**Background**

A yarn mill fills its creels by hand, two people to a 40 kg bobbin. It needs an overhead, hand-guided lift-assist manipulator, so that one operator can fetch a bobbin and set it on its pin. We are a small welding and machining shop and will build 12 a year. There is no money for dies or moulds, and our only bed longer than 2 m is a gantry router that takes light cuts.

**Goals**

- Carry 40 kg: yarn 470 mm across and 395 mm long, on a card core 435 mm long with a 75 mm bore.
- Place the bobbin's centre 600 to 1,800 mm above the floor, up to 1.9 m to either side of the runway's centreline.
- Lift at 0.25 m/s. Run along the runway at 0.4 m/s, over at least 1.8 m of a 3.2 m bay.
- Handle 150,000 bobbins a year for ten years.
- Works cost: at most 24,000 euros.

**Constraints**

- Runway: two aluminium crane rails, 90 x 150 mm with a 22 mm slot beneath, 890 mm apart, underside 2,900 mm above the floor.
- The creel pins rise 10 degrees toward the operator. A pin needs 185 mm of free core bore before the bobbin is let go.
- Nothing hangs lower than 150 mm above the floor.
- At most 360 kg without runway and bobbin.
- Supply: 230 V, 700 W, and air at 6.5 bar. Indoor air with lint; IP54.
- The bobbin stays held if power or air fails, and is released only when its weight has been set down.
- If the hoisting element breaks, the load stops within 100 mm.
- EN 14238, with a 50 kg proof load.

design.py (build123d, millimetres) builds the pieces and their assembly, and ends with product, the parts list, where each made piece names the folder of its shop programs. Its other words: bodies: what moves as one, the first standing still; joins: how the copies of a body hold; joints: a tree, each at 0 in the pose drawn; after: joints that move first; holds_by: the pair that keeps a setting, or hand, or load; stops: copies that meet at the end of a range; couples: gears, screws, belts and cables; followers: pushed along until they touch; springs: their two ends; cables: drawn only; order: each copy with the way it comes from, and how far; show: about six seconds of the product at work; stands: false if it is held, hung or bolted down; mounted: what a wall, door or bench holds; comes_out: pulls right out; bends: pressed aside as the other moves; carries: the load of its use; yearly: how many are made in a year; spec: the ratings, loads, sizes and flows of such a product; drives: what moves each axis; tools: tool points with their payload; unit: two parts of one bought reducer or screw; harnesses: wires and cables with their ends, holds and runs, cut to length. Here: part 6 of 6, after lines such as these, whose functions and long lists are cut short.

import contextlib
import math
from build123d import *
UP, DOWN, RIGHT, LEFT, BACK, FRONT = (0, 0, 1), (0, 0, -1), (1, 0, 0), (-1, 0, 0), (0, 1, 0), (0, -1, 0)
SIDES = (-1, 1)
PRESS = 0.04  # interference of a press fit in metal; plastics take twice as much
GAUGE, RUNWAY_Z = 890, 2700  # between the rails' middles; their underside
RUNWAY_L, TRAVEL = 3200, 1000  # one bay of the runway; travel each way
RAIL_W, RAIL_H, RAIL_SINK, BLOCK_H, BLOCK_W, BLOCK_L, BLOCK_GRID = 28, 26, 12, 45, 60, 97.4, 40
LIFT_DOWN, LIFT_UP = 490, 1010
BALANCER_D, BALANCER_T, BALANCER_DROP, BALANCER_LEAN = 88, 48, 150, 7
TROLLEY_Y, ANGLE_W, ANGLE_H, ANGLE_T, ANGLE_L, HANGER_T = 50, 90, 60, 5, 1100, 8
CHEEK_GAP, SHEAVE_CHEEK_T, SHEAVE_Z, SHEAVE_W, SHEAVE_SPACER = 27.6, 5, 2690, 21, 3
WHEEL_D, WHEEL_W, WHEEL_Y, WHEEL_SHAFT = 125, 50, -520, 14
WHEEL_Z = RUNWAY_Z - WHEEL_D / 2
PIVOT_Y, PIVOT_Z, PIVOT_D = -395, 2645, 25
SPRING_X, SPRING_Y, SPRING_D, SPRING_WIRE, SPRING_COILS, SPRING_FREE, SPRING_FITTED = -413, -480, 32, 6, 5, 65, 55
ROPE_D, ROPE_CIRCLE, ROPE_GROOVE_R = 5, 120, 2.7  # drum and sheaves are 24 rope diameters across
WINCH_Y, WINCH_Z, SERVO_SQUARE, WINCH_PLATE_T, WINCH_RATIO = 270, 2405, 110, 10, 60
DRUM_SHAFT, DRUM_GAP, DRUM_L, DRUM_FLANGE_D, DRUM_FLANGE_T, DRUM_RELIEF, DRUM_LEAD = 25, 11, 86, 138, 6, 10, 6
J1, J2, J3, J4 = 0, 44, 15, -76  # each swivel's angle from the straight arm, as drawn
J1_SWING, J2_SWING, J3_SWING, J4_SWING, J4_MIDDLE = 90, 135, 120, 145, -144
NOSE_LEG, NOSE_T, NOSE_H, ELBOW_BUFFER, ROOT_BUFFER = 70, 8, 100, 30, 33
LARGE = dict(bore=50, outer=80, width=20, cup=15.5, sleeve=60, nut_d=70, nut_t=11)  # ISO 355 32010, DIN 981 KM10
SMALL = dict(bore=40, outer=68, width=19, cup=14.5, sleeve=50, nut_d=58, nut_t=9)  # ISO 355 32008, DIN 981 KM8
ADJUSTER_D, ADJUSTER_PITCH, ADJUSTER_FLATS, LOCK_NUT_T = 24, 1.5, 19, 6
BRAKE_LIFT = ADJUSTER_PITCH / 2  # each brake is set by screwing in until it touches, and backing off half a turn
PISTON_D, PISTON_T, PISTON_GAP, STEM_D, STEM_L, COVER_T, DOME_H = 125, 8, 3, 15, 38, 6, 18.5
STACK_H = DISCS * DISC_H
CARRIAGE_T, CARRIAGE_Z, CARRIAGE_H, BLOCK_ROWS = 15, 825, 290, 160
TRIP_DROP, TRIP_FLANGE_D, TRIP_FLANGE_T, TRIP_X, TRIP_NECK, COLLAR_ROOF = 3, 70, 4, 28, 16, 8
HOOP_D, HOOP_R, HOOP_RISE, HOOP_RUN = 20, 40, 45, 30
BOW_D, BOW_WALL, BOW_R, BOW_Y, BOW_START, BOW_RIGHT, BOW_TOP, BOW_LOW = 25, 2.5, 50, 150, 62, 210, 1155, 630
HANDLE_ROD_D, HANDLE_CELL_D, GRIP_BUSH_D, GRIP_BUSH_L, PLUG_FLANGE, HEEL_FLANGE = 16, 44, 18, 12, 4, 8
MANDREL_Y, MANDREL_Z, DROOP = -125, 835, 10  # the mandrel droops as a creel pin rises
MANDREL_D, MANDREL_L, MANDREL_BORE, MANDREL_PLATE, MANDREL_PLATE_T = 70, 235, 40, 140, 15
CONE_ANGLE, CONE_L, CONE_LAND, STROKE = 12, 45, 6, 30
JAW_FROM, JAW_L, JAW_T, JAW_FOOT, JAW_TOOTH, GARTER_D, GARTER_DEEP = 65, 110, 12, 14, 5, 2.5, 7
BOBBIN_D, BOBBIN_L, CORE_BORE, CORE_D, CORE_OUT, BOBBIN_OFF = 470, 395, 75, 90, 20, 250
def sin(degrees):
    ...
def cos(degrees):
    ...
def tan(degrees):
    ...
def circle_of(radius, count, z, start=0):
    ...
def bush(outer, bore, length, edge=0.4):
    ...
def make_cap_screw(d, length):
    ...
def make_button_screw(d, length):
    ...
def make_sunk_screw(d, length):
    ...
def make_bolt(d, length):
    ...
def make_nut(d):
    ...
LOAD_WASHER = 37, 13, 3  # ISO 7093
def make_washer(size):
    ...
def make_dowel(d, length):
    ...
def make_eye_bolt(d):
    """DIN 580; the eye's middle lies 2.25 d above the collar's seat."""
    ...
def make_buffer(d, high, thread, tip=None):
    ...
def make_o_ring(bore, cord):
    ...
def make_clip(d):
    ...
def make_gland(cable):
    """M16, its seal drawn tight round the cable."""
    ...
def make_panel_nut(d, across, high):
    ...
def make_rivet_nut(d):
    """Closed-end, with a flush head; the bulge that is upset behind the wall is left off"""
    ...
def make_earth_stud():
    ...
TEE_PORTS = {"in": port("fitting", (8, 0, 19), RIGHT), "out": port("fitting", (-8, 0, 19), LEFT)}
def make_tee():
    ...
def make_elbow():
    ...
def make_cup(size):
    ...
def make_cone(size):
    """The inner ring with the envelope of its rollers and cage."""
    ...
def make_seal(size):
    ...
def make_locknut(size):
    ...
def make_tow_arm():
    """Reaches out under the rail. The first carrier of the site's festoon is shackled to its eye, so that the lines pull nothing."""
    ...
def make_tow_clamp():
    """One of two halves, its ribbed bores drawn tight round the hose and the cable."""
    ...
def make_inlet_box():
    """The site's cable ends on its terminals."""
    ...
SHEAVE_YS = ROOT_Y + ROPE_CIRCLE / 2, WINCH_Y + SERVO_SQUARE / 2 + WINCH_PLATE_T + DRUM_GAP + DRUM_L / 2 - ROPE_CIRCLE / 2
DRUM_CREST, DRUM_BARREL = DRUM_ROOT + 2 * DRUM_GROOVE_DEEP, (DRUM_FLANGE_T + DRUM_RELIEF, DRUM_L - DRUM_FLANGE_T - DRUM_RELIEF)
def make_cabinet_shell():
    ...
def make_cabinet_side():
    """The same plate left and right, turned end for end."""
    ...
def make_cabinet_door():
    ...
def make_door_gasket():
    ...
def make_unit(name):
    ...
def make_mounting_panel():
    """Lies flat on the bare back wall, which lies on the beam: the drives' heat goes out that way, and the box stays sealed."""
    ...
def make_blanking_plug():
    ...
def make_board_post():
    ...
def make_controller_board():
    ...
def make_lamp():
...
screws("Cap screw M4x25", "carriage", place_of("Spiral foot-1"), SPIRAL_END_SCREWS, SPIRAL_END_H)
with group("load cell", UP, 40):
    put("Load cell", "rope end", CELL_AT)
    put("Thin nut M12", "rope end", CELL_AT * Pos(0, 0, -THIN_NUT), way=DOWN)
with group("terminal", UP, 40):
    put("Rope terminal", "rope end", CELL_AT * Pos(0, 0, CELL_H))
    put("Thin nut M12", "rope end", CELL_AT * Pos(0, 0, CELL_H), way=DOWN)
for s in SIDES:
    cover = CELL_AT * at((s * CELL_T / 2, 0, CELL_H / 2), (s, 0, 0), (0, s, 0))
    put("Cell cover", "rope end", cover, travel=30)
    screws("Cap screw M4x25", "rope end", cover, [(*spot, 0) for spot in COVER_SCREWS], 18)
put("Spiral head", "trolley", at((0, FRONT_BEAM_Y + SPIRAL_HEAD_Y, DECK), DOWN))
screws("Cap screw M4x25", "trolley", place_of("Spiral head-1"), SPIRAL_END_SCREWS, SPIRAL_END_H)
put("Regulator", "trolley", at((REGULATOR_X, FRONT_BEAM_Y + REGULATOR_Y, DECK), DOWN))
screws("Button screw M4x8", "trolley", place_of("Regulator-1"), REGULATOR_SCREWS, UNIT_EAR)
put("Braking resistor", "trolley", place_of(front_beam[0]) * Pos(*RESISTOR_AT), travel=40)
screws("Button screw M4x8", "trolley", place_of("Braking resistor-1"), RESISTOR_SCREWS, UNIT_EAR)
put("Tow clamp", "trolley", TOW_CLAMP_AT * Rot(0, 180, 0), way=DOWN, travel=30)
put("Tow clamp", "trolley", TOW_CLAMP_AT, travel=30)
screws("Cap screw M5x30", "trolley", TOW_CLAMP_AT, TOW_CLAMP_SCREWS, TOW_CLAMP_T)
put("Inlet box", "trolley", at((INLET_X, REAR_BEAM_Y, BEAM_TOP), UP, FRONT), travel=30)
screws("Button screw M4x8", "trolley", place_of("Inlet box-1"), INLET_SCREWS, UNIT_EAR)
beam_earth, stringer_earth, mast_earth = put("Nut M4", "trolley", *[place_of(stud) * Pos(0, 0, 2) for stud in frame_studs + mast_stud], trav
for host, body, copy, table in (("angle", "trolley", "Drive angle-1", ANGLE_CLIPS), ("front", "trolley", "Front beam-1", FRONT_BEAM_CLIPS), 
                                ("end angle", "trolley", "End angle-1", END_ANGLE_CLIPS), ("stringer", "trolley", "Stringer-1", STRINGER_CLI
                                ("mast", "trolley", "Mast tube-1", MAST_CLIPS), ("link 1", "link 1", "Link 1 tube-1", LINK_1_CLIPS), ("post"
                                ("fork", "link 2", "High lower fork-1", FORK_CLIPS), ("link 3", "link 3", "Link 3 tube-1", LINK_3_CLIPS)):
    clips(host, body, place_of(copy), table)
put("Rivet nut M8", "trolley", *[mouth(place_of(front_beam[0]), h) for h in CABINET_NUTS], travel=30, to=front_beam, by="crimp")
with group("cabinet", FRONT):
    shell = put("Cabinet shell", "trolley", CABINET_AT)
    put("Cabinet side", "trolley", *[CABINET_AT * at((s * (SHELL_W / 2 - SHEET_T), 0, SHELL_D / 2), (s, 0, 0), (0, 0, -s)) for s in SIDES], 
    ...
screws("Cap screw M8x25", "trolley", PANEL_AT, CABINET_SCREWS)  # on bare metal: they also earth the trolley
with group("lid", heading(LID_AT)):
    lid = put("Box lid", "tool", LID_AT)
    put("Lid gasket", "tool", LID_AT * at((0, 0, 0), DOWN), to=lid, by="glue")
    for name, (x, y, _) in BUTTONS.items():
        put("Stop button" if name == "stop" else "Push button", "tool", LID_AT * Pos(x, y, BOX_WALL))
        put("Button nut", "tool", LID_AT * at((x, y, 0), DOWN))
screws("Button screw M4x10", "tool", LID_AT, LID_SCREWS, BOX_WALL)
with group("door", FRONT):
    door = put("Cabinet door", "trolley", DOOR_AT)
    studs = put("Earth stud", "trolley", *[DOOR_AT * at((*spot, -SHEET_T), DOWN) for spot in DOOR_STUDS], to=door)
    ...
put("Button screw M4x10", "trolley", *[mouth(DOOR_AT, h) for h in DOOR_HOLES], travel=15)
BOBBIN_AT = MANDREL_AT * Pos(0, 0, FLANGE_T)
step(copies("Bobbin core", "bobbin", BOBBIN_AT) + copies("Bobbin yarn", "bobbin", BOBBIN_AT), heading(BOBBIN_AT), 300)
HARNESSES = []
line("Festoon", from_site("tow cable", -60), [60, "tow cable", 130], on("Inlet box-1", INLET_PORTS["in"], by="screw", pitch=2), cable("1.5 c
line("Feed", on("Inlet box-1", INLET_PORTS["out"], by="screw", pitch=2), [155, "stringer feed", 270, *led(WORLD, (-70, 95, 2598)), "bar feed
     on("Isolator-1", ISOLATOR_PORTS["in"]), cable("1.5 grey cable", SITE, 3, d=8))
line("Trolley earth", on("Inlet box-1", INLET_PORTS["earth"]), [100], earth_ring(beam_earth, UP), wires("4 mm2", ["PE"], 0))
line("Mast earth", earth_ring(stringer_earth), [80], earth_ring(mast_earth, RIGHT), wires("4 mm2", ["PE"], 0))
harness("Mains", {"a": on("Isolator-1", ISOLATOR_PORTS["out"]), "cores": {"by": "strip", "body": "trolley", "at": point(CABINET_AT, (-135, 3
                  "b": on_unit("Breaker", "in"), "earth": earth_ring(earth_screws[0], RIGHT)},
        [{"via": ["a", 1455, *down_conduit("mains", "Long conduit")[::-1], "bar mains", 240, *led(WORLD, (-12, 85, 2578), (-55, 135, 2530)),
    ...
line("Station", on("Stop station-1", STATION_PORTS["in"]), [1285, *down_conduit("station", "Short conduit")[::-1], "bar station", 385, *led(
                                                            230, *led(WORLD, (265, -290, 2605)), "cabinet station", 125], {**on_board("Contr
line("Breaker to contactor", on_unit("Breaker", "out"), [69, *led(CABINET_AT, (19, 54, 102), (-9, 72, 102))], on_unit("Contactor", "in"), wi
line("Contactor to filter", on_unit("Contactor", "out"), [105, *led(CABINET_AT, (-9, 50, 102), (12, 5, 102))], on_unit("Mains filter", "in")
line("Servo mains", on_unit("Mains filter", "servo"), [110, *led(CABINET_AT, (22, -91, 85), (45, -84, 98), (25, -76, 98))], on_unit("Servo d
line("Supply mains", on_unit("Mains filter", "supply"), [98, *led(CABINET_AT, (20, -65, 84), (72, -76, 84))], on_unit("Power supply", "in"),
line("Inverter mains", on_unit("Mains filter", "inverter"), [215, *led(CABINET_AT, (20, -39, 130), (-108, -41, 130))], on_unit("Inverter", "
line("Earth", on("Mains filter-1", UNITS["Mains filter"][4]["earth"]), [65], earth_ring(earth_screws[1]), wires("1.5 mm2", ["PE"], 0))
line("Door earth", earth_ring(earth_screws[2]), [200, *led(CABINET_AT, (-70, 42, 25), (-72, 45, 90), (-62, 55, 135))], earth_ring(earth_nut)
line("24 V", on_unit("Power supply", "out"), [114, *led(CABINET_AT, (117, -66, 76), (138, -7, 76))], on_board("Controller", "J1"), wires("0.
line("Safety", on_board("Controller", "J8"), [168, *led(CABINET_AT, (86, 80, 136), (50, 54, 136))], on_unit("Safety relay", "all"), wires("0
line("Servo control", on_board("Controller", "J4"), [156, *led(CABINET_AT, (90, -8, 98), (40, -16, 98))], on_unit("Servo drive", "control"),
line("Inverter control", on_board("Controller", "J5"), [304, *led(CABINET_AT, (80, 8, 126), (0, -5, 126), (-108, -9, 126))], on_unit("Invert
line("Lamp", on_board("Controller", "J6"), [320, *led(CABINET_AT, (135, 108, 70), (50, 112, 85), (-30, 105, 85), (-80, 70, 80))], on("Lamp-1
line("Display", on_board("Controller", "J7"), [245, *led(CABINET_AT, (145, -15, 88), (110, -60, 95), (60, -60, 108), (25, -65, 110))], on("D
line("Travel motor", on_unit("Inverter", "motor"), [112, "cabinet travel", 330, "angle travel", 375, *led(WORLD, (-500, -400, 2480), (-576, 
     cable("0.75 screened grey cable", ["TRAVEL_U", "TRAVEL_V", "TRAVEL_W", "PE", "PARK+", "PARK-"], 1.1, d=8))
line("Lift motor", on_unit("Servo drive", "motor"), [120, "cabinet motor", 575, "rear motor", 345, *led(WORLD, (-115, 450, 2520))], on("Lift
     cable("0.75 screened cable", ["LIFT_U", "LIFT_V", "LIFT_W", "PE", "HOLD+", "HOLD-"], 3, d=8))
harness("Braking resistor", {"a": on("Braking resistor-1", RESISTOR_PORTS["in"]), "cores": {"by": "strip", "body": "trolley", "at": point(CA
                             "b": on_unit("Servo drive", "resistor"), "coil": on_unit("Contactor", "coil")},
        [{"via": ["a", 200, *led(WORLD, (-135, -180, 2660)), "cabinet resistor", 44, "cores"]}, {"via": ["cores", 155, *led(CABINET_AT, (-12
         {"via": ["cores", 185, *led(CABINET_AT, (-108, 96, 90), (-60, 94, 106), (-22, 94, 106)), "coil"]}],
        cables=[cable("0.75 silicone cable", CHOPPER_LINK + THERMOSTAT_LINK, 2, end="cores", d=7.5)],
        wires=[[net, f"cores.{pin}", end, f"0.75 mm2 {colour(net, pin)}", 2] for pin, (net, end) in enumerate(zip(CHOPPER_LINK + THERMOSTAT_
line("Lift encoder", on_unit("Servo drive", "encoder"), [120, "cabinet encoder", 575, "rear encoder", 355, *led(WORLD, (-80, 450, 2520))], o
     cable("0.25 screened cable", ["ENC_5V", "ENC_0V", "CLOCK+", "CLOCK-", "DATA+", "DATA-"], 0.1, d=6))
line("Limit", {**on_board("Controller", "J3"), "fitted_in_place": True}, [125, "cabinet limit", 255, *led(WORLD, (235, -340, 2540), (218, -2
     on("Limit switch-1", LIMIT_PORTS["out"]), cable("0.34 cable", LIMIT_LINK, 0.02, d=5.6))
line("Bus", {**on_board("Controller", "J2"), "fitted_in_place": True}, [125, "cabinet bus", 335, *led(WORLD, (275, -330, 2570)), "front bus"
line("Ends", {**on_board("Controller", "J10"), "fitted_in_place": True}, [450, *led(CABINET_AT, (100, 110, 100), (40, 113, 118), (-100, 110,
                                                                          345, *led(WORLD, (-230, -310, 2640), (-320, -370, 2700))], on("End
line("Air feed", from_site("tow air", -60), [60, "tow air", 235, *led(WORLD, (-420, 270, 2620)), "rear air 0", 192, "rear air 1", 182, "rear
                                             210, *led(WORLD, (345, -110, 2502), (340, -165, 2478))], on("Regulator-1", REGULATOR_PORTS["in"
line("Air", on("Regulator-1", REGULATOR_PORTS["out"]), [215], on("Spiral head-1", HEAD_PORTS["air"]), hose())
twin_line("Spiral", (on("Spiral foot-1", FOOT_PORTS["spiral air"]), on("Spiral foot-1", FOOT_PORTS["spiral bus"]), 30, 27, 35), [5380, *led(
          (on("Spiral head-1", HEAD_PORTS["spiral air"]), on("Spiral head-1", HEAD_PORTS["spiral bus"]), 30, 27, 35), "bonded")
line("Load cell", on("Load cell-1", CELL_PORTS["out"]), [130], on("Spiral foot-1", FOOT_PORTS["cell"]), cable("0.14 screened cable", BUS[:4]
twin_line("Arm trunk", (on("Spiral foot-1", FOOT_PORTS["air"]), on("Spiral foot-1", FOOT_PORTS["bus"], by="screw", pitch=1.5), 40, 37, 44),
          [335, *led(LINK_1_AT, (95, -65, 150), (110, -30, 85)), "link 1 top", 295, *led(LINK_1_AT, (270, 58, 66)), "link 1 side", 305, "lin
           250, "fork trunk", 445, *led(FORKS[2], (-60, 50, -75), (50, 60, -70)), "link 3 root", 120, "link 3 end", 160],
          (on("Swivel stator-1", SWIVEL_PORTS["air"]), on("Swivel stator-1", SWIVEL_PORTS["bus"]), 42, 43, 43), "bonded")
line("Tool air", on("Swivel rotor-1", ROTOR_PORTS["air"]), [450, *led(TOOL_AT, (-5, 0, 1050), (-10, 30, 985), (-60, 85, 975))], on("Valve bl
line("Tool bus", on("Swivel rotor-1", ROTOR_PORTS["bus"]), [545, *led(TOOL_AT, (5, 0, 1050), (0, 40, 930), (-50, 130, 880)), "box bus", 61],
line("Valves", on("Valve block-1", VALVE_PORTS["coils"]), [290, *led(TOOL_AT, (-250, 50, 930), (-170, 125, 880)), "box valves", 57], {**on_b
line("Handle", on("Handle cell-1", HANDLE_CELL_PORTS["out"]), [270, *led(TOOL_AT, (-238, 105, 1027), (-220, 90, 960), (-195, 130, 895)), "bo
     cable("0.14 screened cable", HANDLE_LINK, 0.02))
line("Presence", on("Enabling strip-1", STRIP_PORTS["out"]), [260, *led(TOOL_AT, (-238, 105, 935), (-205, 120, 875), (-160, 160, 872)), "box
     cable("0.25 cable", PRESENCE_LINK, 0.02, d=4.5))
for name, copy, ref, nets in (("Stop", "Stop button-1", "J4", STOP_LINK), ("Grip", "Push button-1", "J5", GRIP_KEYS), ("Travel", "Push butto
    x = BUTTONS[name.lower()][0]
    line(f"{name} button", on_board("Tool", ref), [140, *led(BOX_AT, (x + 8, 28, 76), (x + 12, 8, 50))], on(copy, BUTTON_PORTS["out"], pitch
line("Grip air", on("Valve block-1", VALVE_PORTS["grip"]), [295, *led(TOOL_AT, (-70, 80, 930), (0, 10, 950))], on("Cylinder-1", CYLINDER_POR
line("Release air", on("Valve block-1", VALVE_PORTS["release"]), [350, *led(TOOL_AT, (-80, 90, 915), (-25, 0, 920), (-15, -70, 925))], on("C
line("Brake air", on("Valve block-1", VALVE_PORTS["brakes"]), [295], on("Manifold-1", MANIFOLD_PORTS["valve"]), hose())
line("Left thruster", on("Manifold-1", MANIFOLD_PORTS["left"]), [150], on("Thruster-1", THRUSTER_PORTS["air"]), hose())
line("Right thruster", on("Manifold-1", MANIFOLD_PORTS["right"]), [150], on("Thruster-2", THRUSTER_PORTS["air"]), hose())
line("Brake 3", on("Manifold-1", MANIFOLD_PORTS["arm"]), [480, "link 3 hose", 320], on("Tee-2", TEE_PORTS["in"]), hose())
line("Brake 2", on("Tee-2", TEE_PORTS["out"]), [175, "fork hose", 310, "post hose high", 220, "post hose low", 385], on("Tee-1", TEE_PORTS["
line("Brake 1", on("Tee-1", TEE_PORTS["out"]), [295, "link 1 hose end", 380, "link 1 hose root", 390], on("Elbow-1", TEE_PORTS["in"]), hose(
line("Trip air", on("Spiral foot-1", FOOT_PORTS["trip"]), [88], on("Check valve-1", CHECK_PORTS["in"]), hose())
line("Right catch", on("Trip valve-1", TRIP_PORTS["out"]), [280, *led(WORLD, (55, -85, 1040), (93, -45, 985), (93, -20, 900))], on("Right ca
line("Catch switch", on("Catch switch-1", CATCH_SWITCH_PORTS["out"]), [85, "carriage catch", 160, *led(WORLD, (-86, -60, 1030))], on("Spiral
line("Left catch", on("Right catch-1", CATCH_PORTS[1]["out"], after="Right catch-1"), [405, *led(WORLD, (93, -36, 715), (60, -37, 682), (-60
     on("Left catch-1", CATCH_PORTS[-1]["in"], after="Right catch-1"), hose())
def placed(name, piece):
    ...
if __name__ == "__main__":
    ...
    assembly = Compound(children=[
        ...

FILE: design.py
        *placed("Balancer hook", make_balancer_hook()),  # Balancer hook
        *placed("Balancer", make_balancer()),  # Balancer
        *placed("Cap screw M6x60", make_cap_screw(6, 60)),  # Cap screw M6x60
        *placed("Carriage plate", make_carriage_plate()),  # Carriage plate
        *placed("Root lower fork", make_root_lower_fork()),  # Root lower fork
        *placed("Root upper fork", make_root_upper_fork()),  # Root upper fork
        *placed("Carriage cheek", make_carriage_cheek()),  # Carriage cheek
        *placed("Cap screw M8x20", make_cap_screw(8, 20)),  # Cap screw M8x20
        *placed("Cord eye", make_eye_bolt(8)),  # Cord eye
        *placed("Striker", make_striker()),  # Striker
        *placed("Link 1 tube", make_link_1_tube()),  # Link 1 tube
        *placed("Link 1 bulkhead", make_link_1_bulkhead()),  # Link 1 bulkhead
        *placed("Root hub", make_root_hub()),  # Root hub
        *placed("Link gusset", make_link_gusset()),  # Link gusset
        *placed("Link 1 cap", make_link_1_cap()),  # Link 1 cap
        *placed("Nose", make_nose()),  # Nose
        *placed("Low lower fork", make_low_lower_fork()),  # Low lower fork
        *placed("Low upper fork", make_low_upper_fork()),  # Low upper fork
        *placed("Elbow buffer", make_buffer(42, ELBOW_BUFFER, 8, 34)),  # Elbow buffer
        *placed("Large cup", make_cup(LARGE)),  # Large cup
        *placed("Large cone", make_cone(LARGE)),  # Large cone
        *placed("Large seal", make_seal(LARGE)),  # Large seal
        *placed("Large sleeve", make_large_sleeve()),  # Large sleeve
        *placed("Large foot sleeve", make_large_foot_sleeve()),  # Large foot sleeve
        *placed("Pressure ring", make_pressure_ring()),  # Pressure ring
        *placed("Lining", make_lining()),  # Lining
        *placed("Root pin", make_root_pin()),  # Root pin
        *placed("Dowel", make_dowel(5, 12)),  # Dowel
        *placed("Large locknut", make_locknut(LARGE)),  # Large locknut
        *placed("Pin plug", make_plug(pin_bore(SMALL))),  # Pin plug
        *placed("Root pin plug", make_plug(pin_bore(LARGE))),  # Root pin plug
        *placed("Push pin", make_push_pin()),  # Push pin
        *placed("Pin ring", make_o_ring(8, 1.5)),  # Pin ring
        *placed("Brake body", make_brake_body()),  # Brake body
        *placed("Brake piston", make_brake_piston()),  # Brake piston
        *placed("Piston ring", make_o_ring(PISTON_D - 6, 3)),  # Piston ring
        *placed("Disc spring", make_disc_spring()),  # Disc spring
        *placed("Brake cover", make_brake_cover()),  # Brake cover
        *placed("Brake adjuster", make_brake_adjuster()),  # Brake adjuster
        *placed("Lock nut", make_panel_nut(ADJUSTER_D, 30, LOCK_NUT_T)),  # Lock nut
        *placed("Sunk screw M4x45", make_sunk_screw(4, 45)),  # Sunk screw M4x45
        *placed("Button screw M6x40", make_button_screw(6, 40)),  # Button screw M6x40
        *placed("Tee", make_tee()),  # Tee
        *placed("Elbow", make_elbow()),  # Elbow
        *placed("Low hub", make_low_hub()),  # Low hub
        *placed("Link 2 stub", make_link_2_stub()),  # Link 2 stub
        *placed("Link 2 bulkhead", make_link_2_bulkhead()),  # Link 2 bulkhead
        *placed("Link 2 lower knee", make_link_2_lower_knee()),  # Link 2 lower knee
        *placed("Link 2 post", make_link_2_post()),  # Link 2 post
        *placed("Link 2 upper knee", make_link_2_upper_knee()),  # Link 2 upper knee

        *placed("Link 2 beam", make_link_2_beam()),  # Link 2 beam
        *placed("Link 2 cap", make_link_2_cap()),  # Link 2 cap
        *placed("Link 2 cheek", make_link_2_cheek()),  # Link 2 cheek
        *placed("Stop lug", make_stop_lug()),  # Stop lug
        *placed("High lower fork", make_high_lower_fork()),  # High lower fork
        *placed("High upper fork", make_high_upper_fork()),  # High upper fork
        *placed("Lug pad", make_lug_pad()),  # Lug pad
        *placed("Post side pad", make_post_side_pad()),  # Post side pad
        *placed("Post face pad", make_post_face_pad()),  # Post face pad
        *placed("Low pin", make_low_pin()),  # Low pin
        *placed("Nut cover", make_nut_cover()),  # Nut cover
        *placed("High hub", make_high_hub()),  # High hub
        *placed("Link 3 tube", make_link_3_tube()),  # Link 3 tube
        *placed("Wrist hub", make_wrist_hub()),  # Wrist hub
        *placed("Guard hoop", make_guard_hoop()),  # Guard hoop
        *placed("Hoop plug", make_plug(HOOP_D - 2 * BOW_WALL)),  # Hoop plug
        *placed("Arm pad", make_arm_pad()),  # Arm pad
        *placed("Button screw M5x10", make_button_screw(5, 10)),  # Button screw M5x10
        *placed("Small cup", make_cup(SMALL)),  # Small cup
        *placed("Small cone", make_cone(SMALL)),  # Small cone
        *placed("Small seal", make_seal(SMALL)),  # Small seal
        *placed("Small sleeve", make_small_sleeve()),  # Small sleeve
        *placed("Small foot sleeve", make_small_foot_sleeve()),  # Small foot sleeve
        *placed("Wrist disc", make_wrist_disc()),  # Wrist disc
        *placed("Sunk screw M5x16", make_sunk_screw(5, 16)),  # Sunk screw M5x16
        *placed("Grease nipple", make_grease_nipple()),  # Grease nipple
        *placed("High pin", make_high_pin()),  # High pin
        *placed("Small locknut", make_locknut(SMALL)),  # Small locknut
        *placed("Blue brake body", make_blue_brake_body()),  # Blue brake body
        *placed("Blue cap", make_blue_cap()),  # Blue cap
        *placed("Sunk screw M6x30", make_sunk_screw(6, 30)),  # Sunk screw M6x30
        *placed("Spindle", make_spindle()),  # Spindle
        *placed("Top plate", make_top_plate()),  # Top plate
        *placed("Wrist lug", make_wrist_lug()),  # Wrist lug
        *placed("Wrist buffer", make_wrist_buffer()),  # Wrist buffer
        *placed("Drive pin", make_dowel(3, 12)),  # Drive pin
        *placed("Thruster", make_thruster()),  # Thruster
        *placed("Thruster pad", make_thruster_pad()),  # Thruster pad
        *placed("Swivel stator", make_swivel_stator()),  # Swivel stator
        *placed("Swivel rotor", make_swivel_rotor()),  # Swivel rotor
        *placed("Wrist cap", make_wrist_cap()),  # Wrist cap
        *placed("Cap screw M5x20", make_cap_screw(5, 20)),  # Cap screw M5x20
        *placed("Stator ring", make_o_ring(SMALL["outer"] - 2 * STATOR_CORD, STATOR_CORD)),  # Stator ring
        *placed("Grommet", make_grommet()),  # Grommet
        *placed("Lower plate", make_lower_plate()),  # Lower plate
        *placed("Front web", make_front_web()),  # Front web
        *placed("Shelf", make_shelf()),  # Shelf
        *placed("Side plate", make_side_plate()),  # Side plate
        *placed("Mandrel plate", make_mandrel_plate()),  # Mandrel plate
        *placed("Valve plate", make_valve_plate()),  # Valve plate
        *placed("Bow", make_bow()),  # Bow
        *placed("Handle foot", make_handle_foot()),  # Handle foot
        *placed("Cylinder", make_cylinder()),  # Cylinder
        *placed("Cylinder rod", make_cylinder_rod()),  # Cylinder rod
        *placed("Cap screw M5x85", make_cap_screw(5, 85)),  # Cap screw M5x85
        *placed("Twin cone", make_twin_cone()),  # Twin cone
        *placed("Mandrel", make_mandrel()),  # Mandrel
        *placed("Flush nipple", make_flush_nipple()),  # Flush nipple
        *placed("Nose plug", make_plug(MANDREL_BORE)),  # Nose plug
        *placed("Sunk screw M8x30", make_sunk_screw(8, 30)),  # Sunk screw M8x30
        *placed("Jaw", make_jaw()),  # Jaw
        *placed("Garter spring", make_garter_spring()),  # Garter spring
        *placed("Valve block", make_valve_block()),  # Valve block
        *placed("Button screw M4x10", make_button_screw(4, 10)),  # Button screw M4x10
        *placed("Manifold", make_manifold()),  # Manifold
        *placed("Cap screw M4x25", make_cap_screw(4, 25)),  # Cap screw M4x25
        *placed("Tool spacer", make_tool_spacer()),  # Tool spacer
        *placed("Grip", make_grip()),  # Grip
        *placed("Grip plug", make_grip_plug()),  # Grip plug
        *placed("Grip bush", bush(GRIP_BUSH_D + PRESS, HANDLE_ROD_D + 0.1, GRIP_BUSH_L, 0.3)),  # Grip bush
        *placed("Handle cell", make_handle_cell()),  # Handle cell
        *placed("Cap screw M3x10", make_cap_screw(3, 10)),  # Cap screw M3x10
        *placed("Handle head", make_handle_head()),  # Handle head
        *placed("Enabling strip", make_enabling_strip()),  # Enabling strip
        *placed("Grip heel", make_grip_heel()),  # Grip heel
        *placed("Handle rod", make_handle_rod()),  # Handle rod
        *placed("Handle arm", make_handle_arm()),  # Handle arm
        *placed("Button screw M6x16", make_button_screw(6, 16)),  # Button screw M6x16
        *placed("Sunk screw M8x20", make_sunk_screw(8, 20)),  # Sunk screw M8x20
        *placed("Button screw M4x16", make_button_screw(4, 16)),  # Button screw M4x16
        *placed("Control box", make_control_box()),  # Control box
        *placed("Insert M4", make_insert(4, INSERT_L)),  # Insert M4
        *placed("Insert M3", make_insert(3, 4)),  # Insert M3
        *placed("Tool board", make_tool_board()),  # Tool board
        *placed("Cap screw M3x6", make_cap_screw(3, 6)),  # Cap screw M3x6
        *placed("Gland 5", make_gland(5)),  # Gland 5
        *placed("Gland nut", make_panel_nut(16, 19, 3)),  # Gland nut
        *placed("Standoff", make_standoff()),  # Standoff
        *placed("Lift plate", make_lift_plate()),  # Lift plate
        *placed("Tie rod", make_tie_rod()),  # Tie rod
        *placed("Trip flange", make_trip_flange()),  # Trip flange
        *placed("Load washer", make_washer(LOAD_WASHER)),  # Load washer
        *placed("Bolt M12x40", make_bolt(12, 40)),  # Bolt M12x40
        *placed("Trip spring", make_trip_spring()),  # Trip spring
        *placed("Trip valve", make_trip_valve()),  # Trip valve
        *placed("Trip plunger", make_trip_plunger()),  # Trip plunger
        *placed("Check valve", make_check_valve()),  # Check valve
        *placed("Collar", make_collar()),  # Collar
        *placed("Cap screw M8x95", make_cap_screw(8, 95)),  # Cap screw M8x95
        *placed("Spiral foot", make_spiral_foot()),  # Spiral foot
        *placed("Load cell", make_load_cell()),  # Load cell
        *placed("Rope terminal", make_rope_terminal()),  # Rope terminal
        *placed("Thin nut M12", make_panel_nut(12, 18, THIN_NUT)),  # Thin nut M12
        *placed("Cell cover", make_cell_cover()),  # Cell cover
        *placed("Spiral head", make_spiral_head()),  # Spiral head
        *placed("Regulator", make_regulator()),  # Regulator
        *placed("Braking resistor", make_braking_resistor()),  # Braking resistor
        *placed("Tow arm", make_tow_arm()),  # Tow arm
        *placed("Tow clamp", make_tow_clamp()),  # Tow clamp
        *placed("Cap screw M5x30", make_cap_screw(5, 30)),  # Cap screw M5x30
        *placed("Inlet box", make_inlet_box()),  # Inlet box
        *placed("Clip 8", make_clip(8)),  # Clip 8
        *placed("Button screw M3x6", make_button_screw(3, 6)),  # Button screw M3x6
        *placed("Clip 6", make_clip(6)),  # Clip 6
        *placed("Clip 10", make_clip(10)),  # Clip 10
        *placed("Rivet nut M8", make_rivet_nut(8)),  # Rivet nut M8
        *placed("Cabinet shell", make_cabinet_shell()),  # Cabinet shell
        *placed("Cabinet side", make_cabinet_side()),  # Cabinet side
        *placed("Rivet nut M4", make_rivet_nut(4)),  # Rivet nut M4
        *placed("Mounting panel", make_mounting_panel()),  # Mounting panel
        *placed("Gland 6", make_gland(6)),  # Gland 6
        *placed("Gland 8", make_gland(8)),  # Gland 8
        *placed("Blanking plug", make_blanking_plug()),  # Blanking plug
        *placed("Servo drive", make_unit("Servo drive")),  # Servo drive
        *placed("Inverter", make_unit("Inverter")),  # Inverter
        *placed("Breaker", make_unit("Breaker")),  # Breaker
        *placed("Contactor", make_unit("Contactor")),  # Contactor
        *placed("Mains filter", make_unit("Mains filter")),  # Mains filter
        *placed("Power supply", make_unit("Power supply")),  # Power supply
        *placed("Safety relay", make_unit("Safety relay")),  # Safety relay
        *placed("Button screw M4x6", make_button_screw(4, 6)),  # Button screw M4x6
        *placed("Board post", make_board_post()),  # Board post
        *placed("Controller board", make_controller_board()),  # Controller board
        *placed("Box lid", make_box_lid()),  # Box lid
        *placed("Lid gasket", make_lid_gasket()),  # Lid gasket
        *placed("Stop button", make_stop_button()),  # Stop button
        *placed("Button nut", make_panel_nut(22, 26, 4)),  # Button nut
        *placed("Push button", make_push_button()),  # Push button
        *placed("Cabinet door", make_cabinet_door()),  # Cabinet door
        *placed("Earth stud", make_earth_stud()),  # Earth stud
        *placed("Door gasket", make_door_gasket()),  # Door gasket
        *placed("Lamp", make_lamp()),  # Lamp
        *placed("Nut M4", make_nut(4)),  # Nut M4
        *placed("Display", make_display()),  # Display
        *placed("Legend plate", make_legend_plate()),  # Legend plate
        *placed("Bobbin core", make_bobbin_core()),  # Bobbin core
        *placed("Bobbin yarn", make_bobbin_yarn()),  # Bobbin yarn
    ])


# ---------------------------------------------------------------- the product

def swivel(n, parent, child, frame, low, high, lining, face, **first):
    """A hand-guided swivel and its brake, which air opens. The wrist's two thruster pads are one body"""
    return [{"name": f"J{n}", "type": "hinge", "on": parent, "moves": child, "at": point(frame), "axis": UP, "range": [low, high], "holds_by": [lining, face], "after": {f"brake {n}": BRAKE_LIFT, **first}},
            {"name": f"brake {n}", "type": "slide", "on": child if n == 4 else parent, "moves": f"brake {n}", "at": point(frame), "axis": DOWN, "range": [0, BRAKE_LIFT]}]


def round_sheave(y, start, end):
    """The rope over a sheave, between two angles that count from the rear over the top."""
    return [["trolley", (0, y + ROPE_CIRCLE / 2 * cos(a), SHEAVE_Z + ROPE_CIRCLE / 2 * sin(a)), (0, -sin(a), cos(a))] for a in (start, (start + end) / 2, end)]


def round_drum(turns):
    """The rope's turns on the drum as drawn. Over the stroke they go from 3.4 to 7.4"""
    return [["drum" if a == 90 else "trolley", point(place_of("Drum-1"), circle_of(ROPE_CIRCLE / 2, 1, DRUM_BARREL[1] - DRUM_LEAD * (a / 360 - 1), a)[0]), heading(WINCH_AT, (-sin(a), cos(a), 0))]
            for a in range(90, 360 * turns + 1, 45)]


J4_RANGE = J4_MIDDLE - J4_SWING - J4, J4_MIDDLE + J4_SWING - J4  # 290 degrees: beyond them the bow would meet link 3
GARTER_SEAT = MANDREL_D / 2 + SPREAD - GARTER_DEEP + GARTER_D / 2
ROPE_TURN = 360 / (math.pi * ROPE_CIRCLE)  # degrees of drum for a millimetre of lift
BRAKES_OFF, BRAKES_ON = ({f"brake {n}": lift for n in (1, 2, 3, 4)} for lift in (BRAKE_LIFT, 0))

product = {
    "name": "Overhead lift-assist manipulator with folding arm and bobbin mandrel",
    "yearly": 12,

    "pieces": PIECES,
    "bodies": BODIES,
    # The welds are MAG fillets, and every screw or stud that has no locking nut is set with threadlocker.
    "joins": JOINS,  # the knurled inserts are melted in, not pressed
    "joints": [
        {"name": "travel", "type": "slide", "on": "runway", "moves": "trolley", "at": (0, TROLLEY_Y, RUNWAY_Z), "axis": BACK, "range": [-TRAVEL, TRAVEL]},  # one bay of the site's runway
        {"name": "cradle", "type": "hinge", "on": "trolley", "moves": "cradle", "at": (-GAUGE / 2, PIVOT_Y, PIVOT_Z), "axis": RIGHT, "range": [0, 1]},  # what the rail's joints ask of it; its spring is solid at 7
        {"name": "drive wheel", "type": "hinge", "on": "cradle", "moves": "drive wheel", "at": (-GAUGE / 2, WHEEL_Y, WHEEL_Z), "axis": RIGHT},
        {"name": "lift", "type": "slide", "on": "trolley", "moves": "carriage", "at": (0, -RAIL_H, CARRIAGE_Z), "axis": UP, "range": [-LIFT_DOWN, LIFT_UP]},
        {"name": "slack rope", "type": "slide", "on": "carriage", "moves": "rope end", "at": point(LIFT_PLATE_AT), "axis": UP, "range": [-TRIP_DROP, 0], "holds_by": "load"},
        {"name": "drum", "type": "hinge", "on": "trolley", "moves": "drum", "at": point(WINCH_AT), "axis": FRONT},
        {"name": "lift rotor", "type": "hinge", "on": "trolley", "moves": "lift rotor", "at": (0, WINCH_Y, WINCH_Z), "axis": RIGHT},
        *[{"name": body, "type": "hinge", "on": "trolley", "moves": body, "at": (0, y, SHEAVE_Z), "axis": LEFT} for body, y in zip(("front sheave", "rear sheave"), SHEAVE_YS)],
        *swivel(1, "carriage", "link 1", LINK_1_AT, -J1_SWING - J1, J1_SWING - J1, "Lining-1", "Root hub-1"),
        *swivel(2, "link 1", "link 2", LINK_2_AT, -J2_SWING - J2, J2_SWING - J2, "Lining-2", "Low hub-1"),
        *swivel(3, "link 2", "link 3", LINK_3_AT, -J3_SWING - J3, J3_SWING - J3, "Lining-3", "High hub-1", J4=-J4),  # it folds fully with the load turned outward
        *swivel(4, "link 3", "tool", WRIST_AT, *J4_RANGE, "Thruster pad-1", "Wrist disc-1"),
        {"name": "grip", "type": "slide", "on": "tool", "moves": "cone", "at": point(MANDREL_AT), "axis": heading(MANDREL_AT), "range": [-round(PUSHED, 2), round(STROKE - PUSHED, 2)],
         "after": {"bobbin": BOBBIN_OFF}},  # the whole stroke is free only with no core on the mandrel
        *[{"name": f"jaw {k + 1}", "type": "slide", "on": "tool", "moves": f"jaw {k + 1}", "at": point(jaw, (MANDREL_D / 2, 0, JAW_MIDDLE)), "axis": heading(jaw, RIGHT),
           "range": [-SPREAD - 0.1, round(STROKE * tan(CONE_ANGLE) - SPREAD + 0.1, 2)]} for k, jaw in enumerate(JAWS)],
        {"name": "bobbin", "type": "slide", "on": "tool", "moves": "bobbin", "at": point(BOBBIN_AT), "axis": heading(BOBBIN_AT), "range": [0, BOBBIN_OFF], "comes_out": True, "holds_by": ["Cylinder-1", "Cylinder rod-1"],
         "after": {"grip": -round(PUSHED, 2)}},  # the jaws' teeth hold the core, with the 2.4 kN that cylinder and cone give them
    ],
    "stops": [
        {"joint": "travel", "at": -TRAVEL, "between": ["Wheel set-1", "End buffer-1"]}, {"joint": "travel", "at": TRAVEL, "between": ["Wheel set-2", "End buffer-2"]},
        {"joint": "cradle", "at": 0, "between": ["Drive wheel-1", "Runway rail-1"]},
        {"joint": "lift", "at": -LIFT_DOWN, "between": ["Carriage cheek-1", "Stop buffer-1"]}, {"joint": "lift", "at": LIFT_UP, "between": ["Striker-1", "Stop buffer-3"]},
        {"joint": "slack rope", "at": -TRIP_DROP, "between": ["Trip flange-1", "Lift plate-1"]}, {"joint": "slack rope", "at": 0, "between": ["Load washer-1", "Lift plate-1"]},
        *[{"joint": "J1", "at": s * J1_SWING - J1, "between": ["Link 1 tube-1", buffer]} for s, buffer in zip(SIDES, root_buffers)],
        *[{"joint": "J2", "at": s * J2_SWING - J2, "between": ["Link 2 stub-1", f"Elbow buffer-{k}"]} for s, k in zip(SIDES, (2, 1))],
        *[{"joint": "J3", "at": s * J3_SWING - J3, "between": ["Link 3 tube-1", f"Lug pad-{k}"]} for s, k in zip(SIDES, (1, 2))],
        *[{"joint": "J4", "at": end, "between": [buffer, "Wrist disc-1"]} for end, buffer in zip(J4_RANGE, wrist_buffers)],
        *[{"joint": f"brake {n}", "at": 0, "between": [f"Lining-{n}", f"{word} hub-1"]} for n, word in enumerate(("Root", "Low", "High"), 1)],
        *[{"joint": f"brake {n}", "at": BRAKE_LIFT, "between": [f"Brake piston-{n}", f"Brake adjuster-{n}"]} for n in (1, 2, 3)],
        {"joint": "brake 4", "at": 0, "between": ["Thruster pad-1", "Wrist disc-1"]}, {"joint": "brake 4", "at": BRAKE_LIFT, "between": ["Thruster pad-1", "Thruster-1"]},
        *[{"joint": "grip", "at": round(end - PUSHED, 2), "between": ["Cylinder rod-1", "Cylinder-1"]} for end in (0, STROKE)],
    ],
    "couples": [
        {"follows": "drive wheel", "drive": "travel", "between": ["Runway rail-1", "Drive wheel-1"], "friction": True},
        {"follows": "drum", "drive": "lift", "ratio": ROPE_TURN, "cable": True},
        {"follows": "lift rotor", "drive": "drum", "ratio": WINCH_RATIO, "between": ["Lift rotor-1", "Lift shaft-1"], "unit": True},
    ],
    "followers": [{"joint": f"jaw {k}", "between": [f"Jaw-{k}", "Twin cone-1"], "toward": -1} for k in (1, 2, 3, 4)],
    "bends": [[f"Garter spring-{n}", f"Jaw-{k}"] for n in (1, 2) for k in (1, 2, 3, 4)],
    "springs": [
        {"copy": "Wheel spring-1", "from": ["trolley", point(SPRING_AT)], "to": ["cradle", point(SPRING_AT, (0, 0, SPRING_FITTED))]},
        {"copy": "Trip spring-1", "from": ["carriage", point(LIFT_PLATE_AT, (0, 0, TRIP_TOP + TRIP_FITTED))], "to": ["rope end", point(LIFT_PLATE_AT, (0, 0, TRIP_TOP))]},
        *[{"copy": f"Garter spring-{k + 1}", "from": [f"jaw {k + 1}", point(JAWS[k], (GARTER_SEAT, 0, z))], "to": [f"jaw {k + 3}", point(JAWS[k + 2], (GARTER_SEAT, 0, z))]} for k, z in enumerate(GARTERS)],
        *[{"copy": f"Disc spring-{n}", "from": [parent, point(place_of(f"Disc spring-{n}"), (0, 0, STACK_H))], "to": [f"brake {n}", point(place_of(f"Disc spring-{n}"))]}
          for n, parent in enumerate(("carriage", "link 1", "link 2"), 1)],
    ],
    "drives": [
        {"joint": "travel", "by": ["Worm box-1", "Wheel shaft-1"], "rated": 290, "peak": 300, "speed": 440, "brake": True},  # 1.27 N m x 20 x 0.72 on a radius of 62.5; then the wheel slips
        {"joint": "lift", "by": ["Lift stator-1", "Lift rotor-1"], "rated": 1785, "peak": 3000, "speed": 314, "brake": True},  # 1.9 N m x 60 x 0.94 on a radius of 60
        {"joint": "grip", "by": ["Cylinder-1", "Cylinder rod-1"], "rated": 750, "peak": 815, "speed": 60},  # 40 bore at 6 and 6.5 bar
    ],
    "tools": [{"on": "Mandrel-1", "at": point(BOBBIN_AT, (0, 0, CORE_OUT + BOBBIN_L / 2)), "payload_kg": 40}],
    "harnesses": HARNESSES,
    # 230 V, 3 A: site festoon, inlet box, main switch on the mast, 6 A breaker, contactor, filter; then the servo drive (2.6 A), the inverter (1.2 A, never with the lift at full power) and the 24 V supply.
    # 24 V, 2.2 A: the supply feeds the controller board through a 1.5 A fuse: lamp, limit switches, safety relay and the arm bus.
    # SAFE, 24 V, 0.7 A, from the safety relay: the lift brake (0.5 A, switched by the servo drive) and all three valve coils.
    # 5 V, 0.1 A: a regulator on each board, for its processor, bus transceiver, the display and the handle's bridge.
    # Lift motor and brake: servo drive, "Lift motor". Encoder: servo drive, "Lift encoder". Travel motor with its brake: inverter, "Travel motor".
    # The lift's limit switch goes to the servo drive's own limit input, "Limit"; the travel's slow and end tracks go to the inverter's, "Ends".
    # Lowering the rated load feeds 390 W back, which the servo drive sends to the resistor on the front beam, "Braking resistor".
    # The resistor's thermostat lies in the contactor's coil circuit: it takes the mains off until it is reset, and both motors' brakes fall in.
    # Earth goes from the inlet box to the trolley, "Trolley earth", on to the mast, "Mast earth", and with "Mains" to the cabinet.
    # Grip, release and the two hold-to-run travel keys: tool board, "Grip button" and "Travel button".
    # Load cell: on the arm bus, "Load cell". Handle cell: tool board, "Handle". Valve coils and grip pressure switch: tool board, "Valves".
    # The grip's enabling strip is fed from SAFE, "Presence". One contact goes by plain wire to the servo drive's enable input, the other to the tool board; the lift halts unless both close, and both must open before it starts again.
    # The catches' pressure switch gives FREE, "Catch switch". Without it the servo drive stops within 0.03 s and then only takes up slack, with 400 N, and the release relay has no coil supply.
    # The stop buttons on the tool and on the mast lie in series in both channels of the safety relay. It cuts both drives' safe-torque-off inputs and SAFE, until the reset key is pressed.
    # The release coil is fed through a relay on the controller that closes only while the load cell shows the bobbin set down; without power the grip valve stays as it is.
    # Air, 6.5 bar: regulator, spiral line, "Arm trunk", wrist swivel, valve block; from there to the grip cylinder, and back along the arm to the four brakes.
    # The two rail catches have their own branch from the spiral's foot, through a non-return valve and then the slack-rope trip valve, which alone vents them.
    "cables": [
        {"d": ROPE_D, "finish": "zinc steel", "through": [*round_drum(5), *round_sheave(SHEAVE_YS[1], 0, 90), *round_sheave(SHEAVE_YS[0], 90, 180),
                                                           *[[body, point(place_of("Rope terminal-1"), (0, 0, TERMINAL_L + z)), DOWN] for body, z in (("carriage", 40), ("rope end", 0))]]},
        # The balancers pull on their cords with 30 N each, which the lift's load leaves out
        *[{"d": 4, "finish": "black cord", "through": [["trolley", point(place_of(f"Balancer-{k}"), (-14, 0, -BALANCER_DROP - 28)), DOWN], ["carriage", point(Pos(0, 0, 16) * place_of(f"Cord eye-{k}"), (0, 0, 18)), DOWN]]} for k in (1, 2)],
        # The cabinet's door hangs on this cord when it is unscrewed, and not on its wires
        {"d": 1.5, "finish": "zinc steel", "through": [["trolley", point(place_of(stay_screw)), FRONT], ["trolley", point(CABINET_AT, (-24, 50, 125)), FRONT], ["trolley", point(place_of(stay_nut)), UP]]},
    ],
    "order": STEPS[0],
    "show": [
        {"move": BRAKES_OFF, "seconds": 0.2},
        {"move": {"lift": 700, "J1": 25, "J2": 30, "J3": 35}, "seconds": 2.3},
        {"move": {"travel": -700, "lift": 100, "J1": -45, "J2": -20, "J3": -40, "J4": 60}, "seconds": 2},
        {"move": {"lift": 5 - LIFT_DOWN, "J1": -35, "J2": 40, "J3": -30, "J4": 42}, "seconds": 1.9},
        {"move": {"grip": -round(PUSHED, 2)}, "seconds": 0.3},
        {"move": {"bobbin": 240, "travel": round(240 * cos(DROOP) - 700, 1), "lift": round(240 * sin(DROOP) + 5 - LIFT_DOWN, 1)}, "seconds": 0.8},
        {"move": {"bobbin": 0, "travel": -700, "lift": 5 - LIFT_DOWN}, "seconds": 0.8},
        {"move": {"grip": 0}, "seconds": 0.3},
        {"move": {"travel": 0, "lift": 0, "J1": 0, "J2": 0, "J3": 0, "J4": 0}, "seconds": 1.8},
        {"move": BRAKES_ON, "seconds": 0.2},
    ],
    "carries": [{"on": ["Mandrel-1"], "newtons": 400}],
    "stands": False,
    "mounted": ["Runway rail-1", "Runway rail-2"],
    "spec": {"grams": 330000, "volts": 230, "watts": 700, "ip": 54,
             "flows": [{"of": "air", "bar": 6.5, "bore": 3, **{end: point(place_of(f"Tee-{n}"), TEE_PORTS[end]["spot"]) for end in ("in", "out")}} for n in (1, 2)]},
}
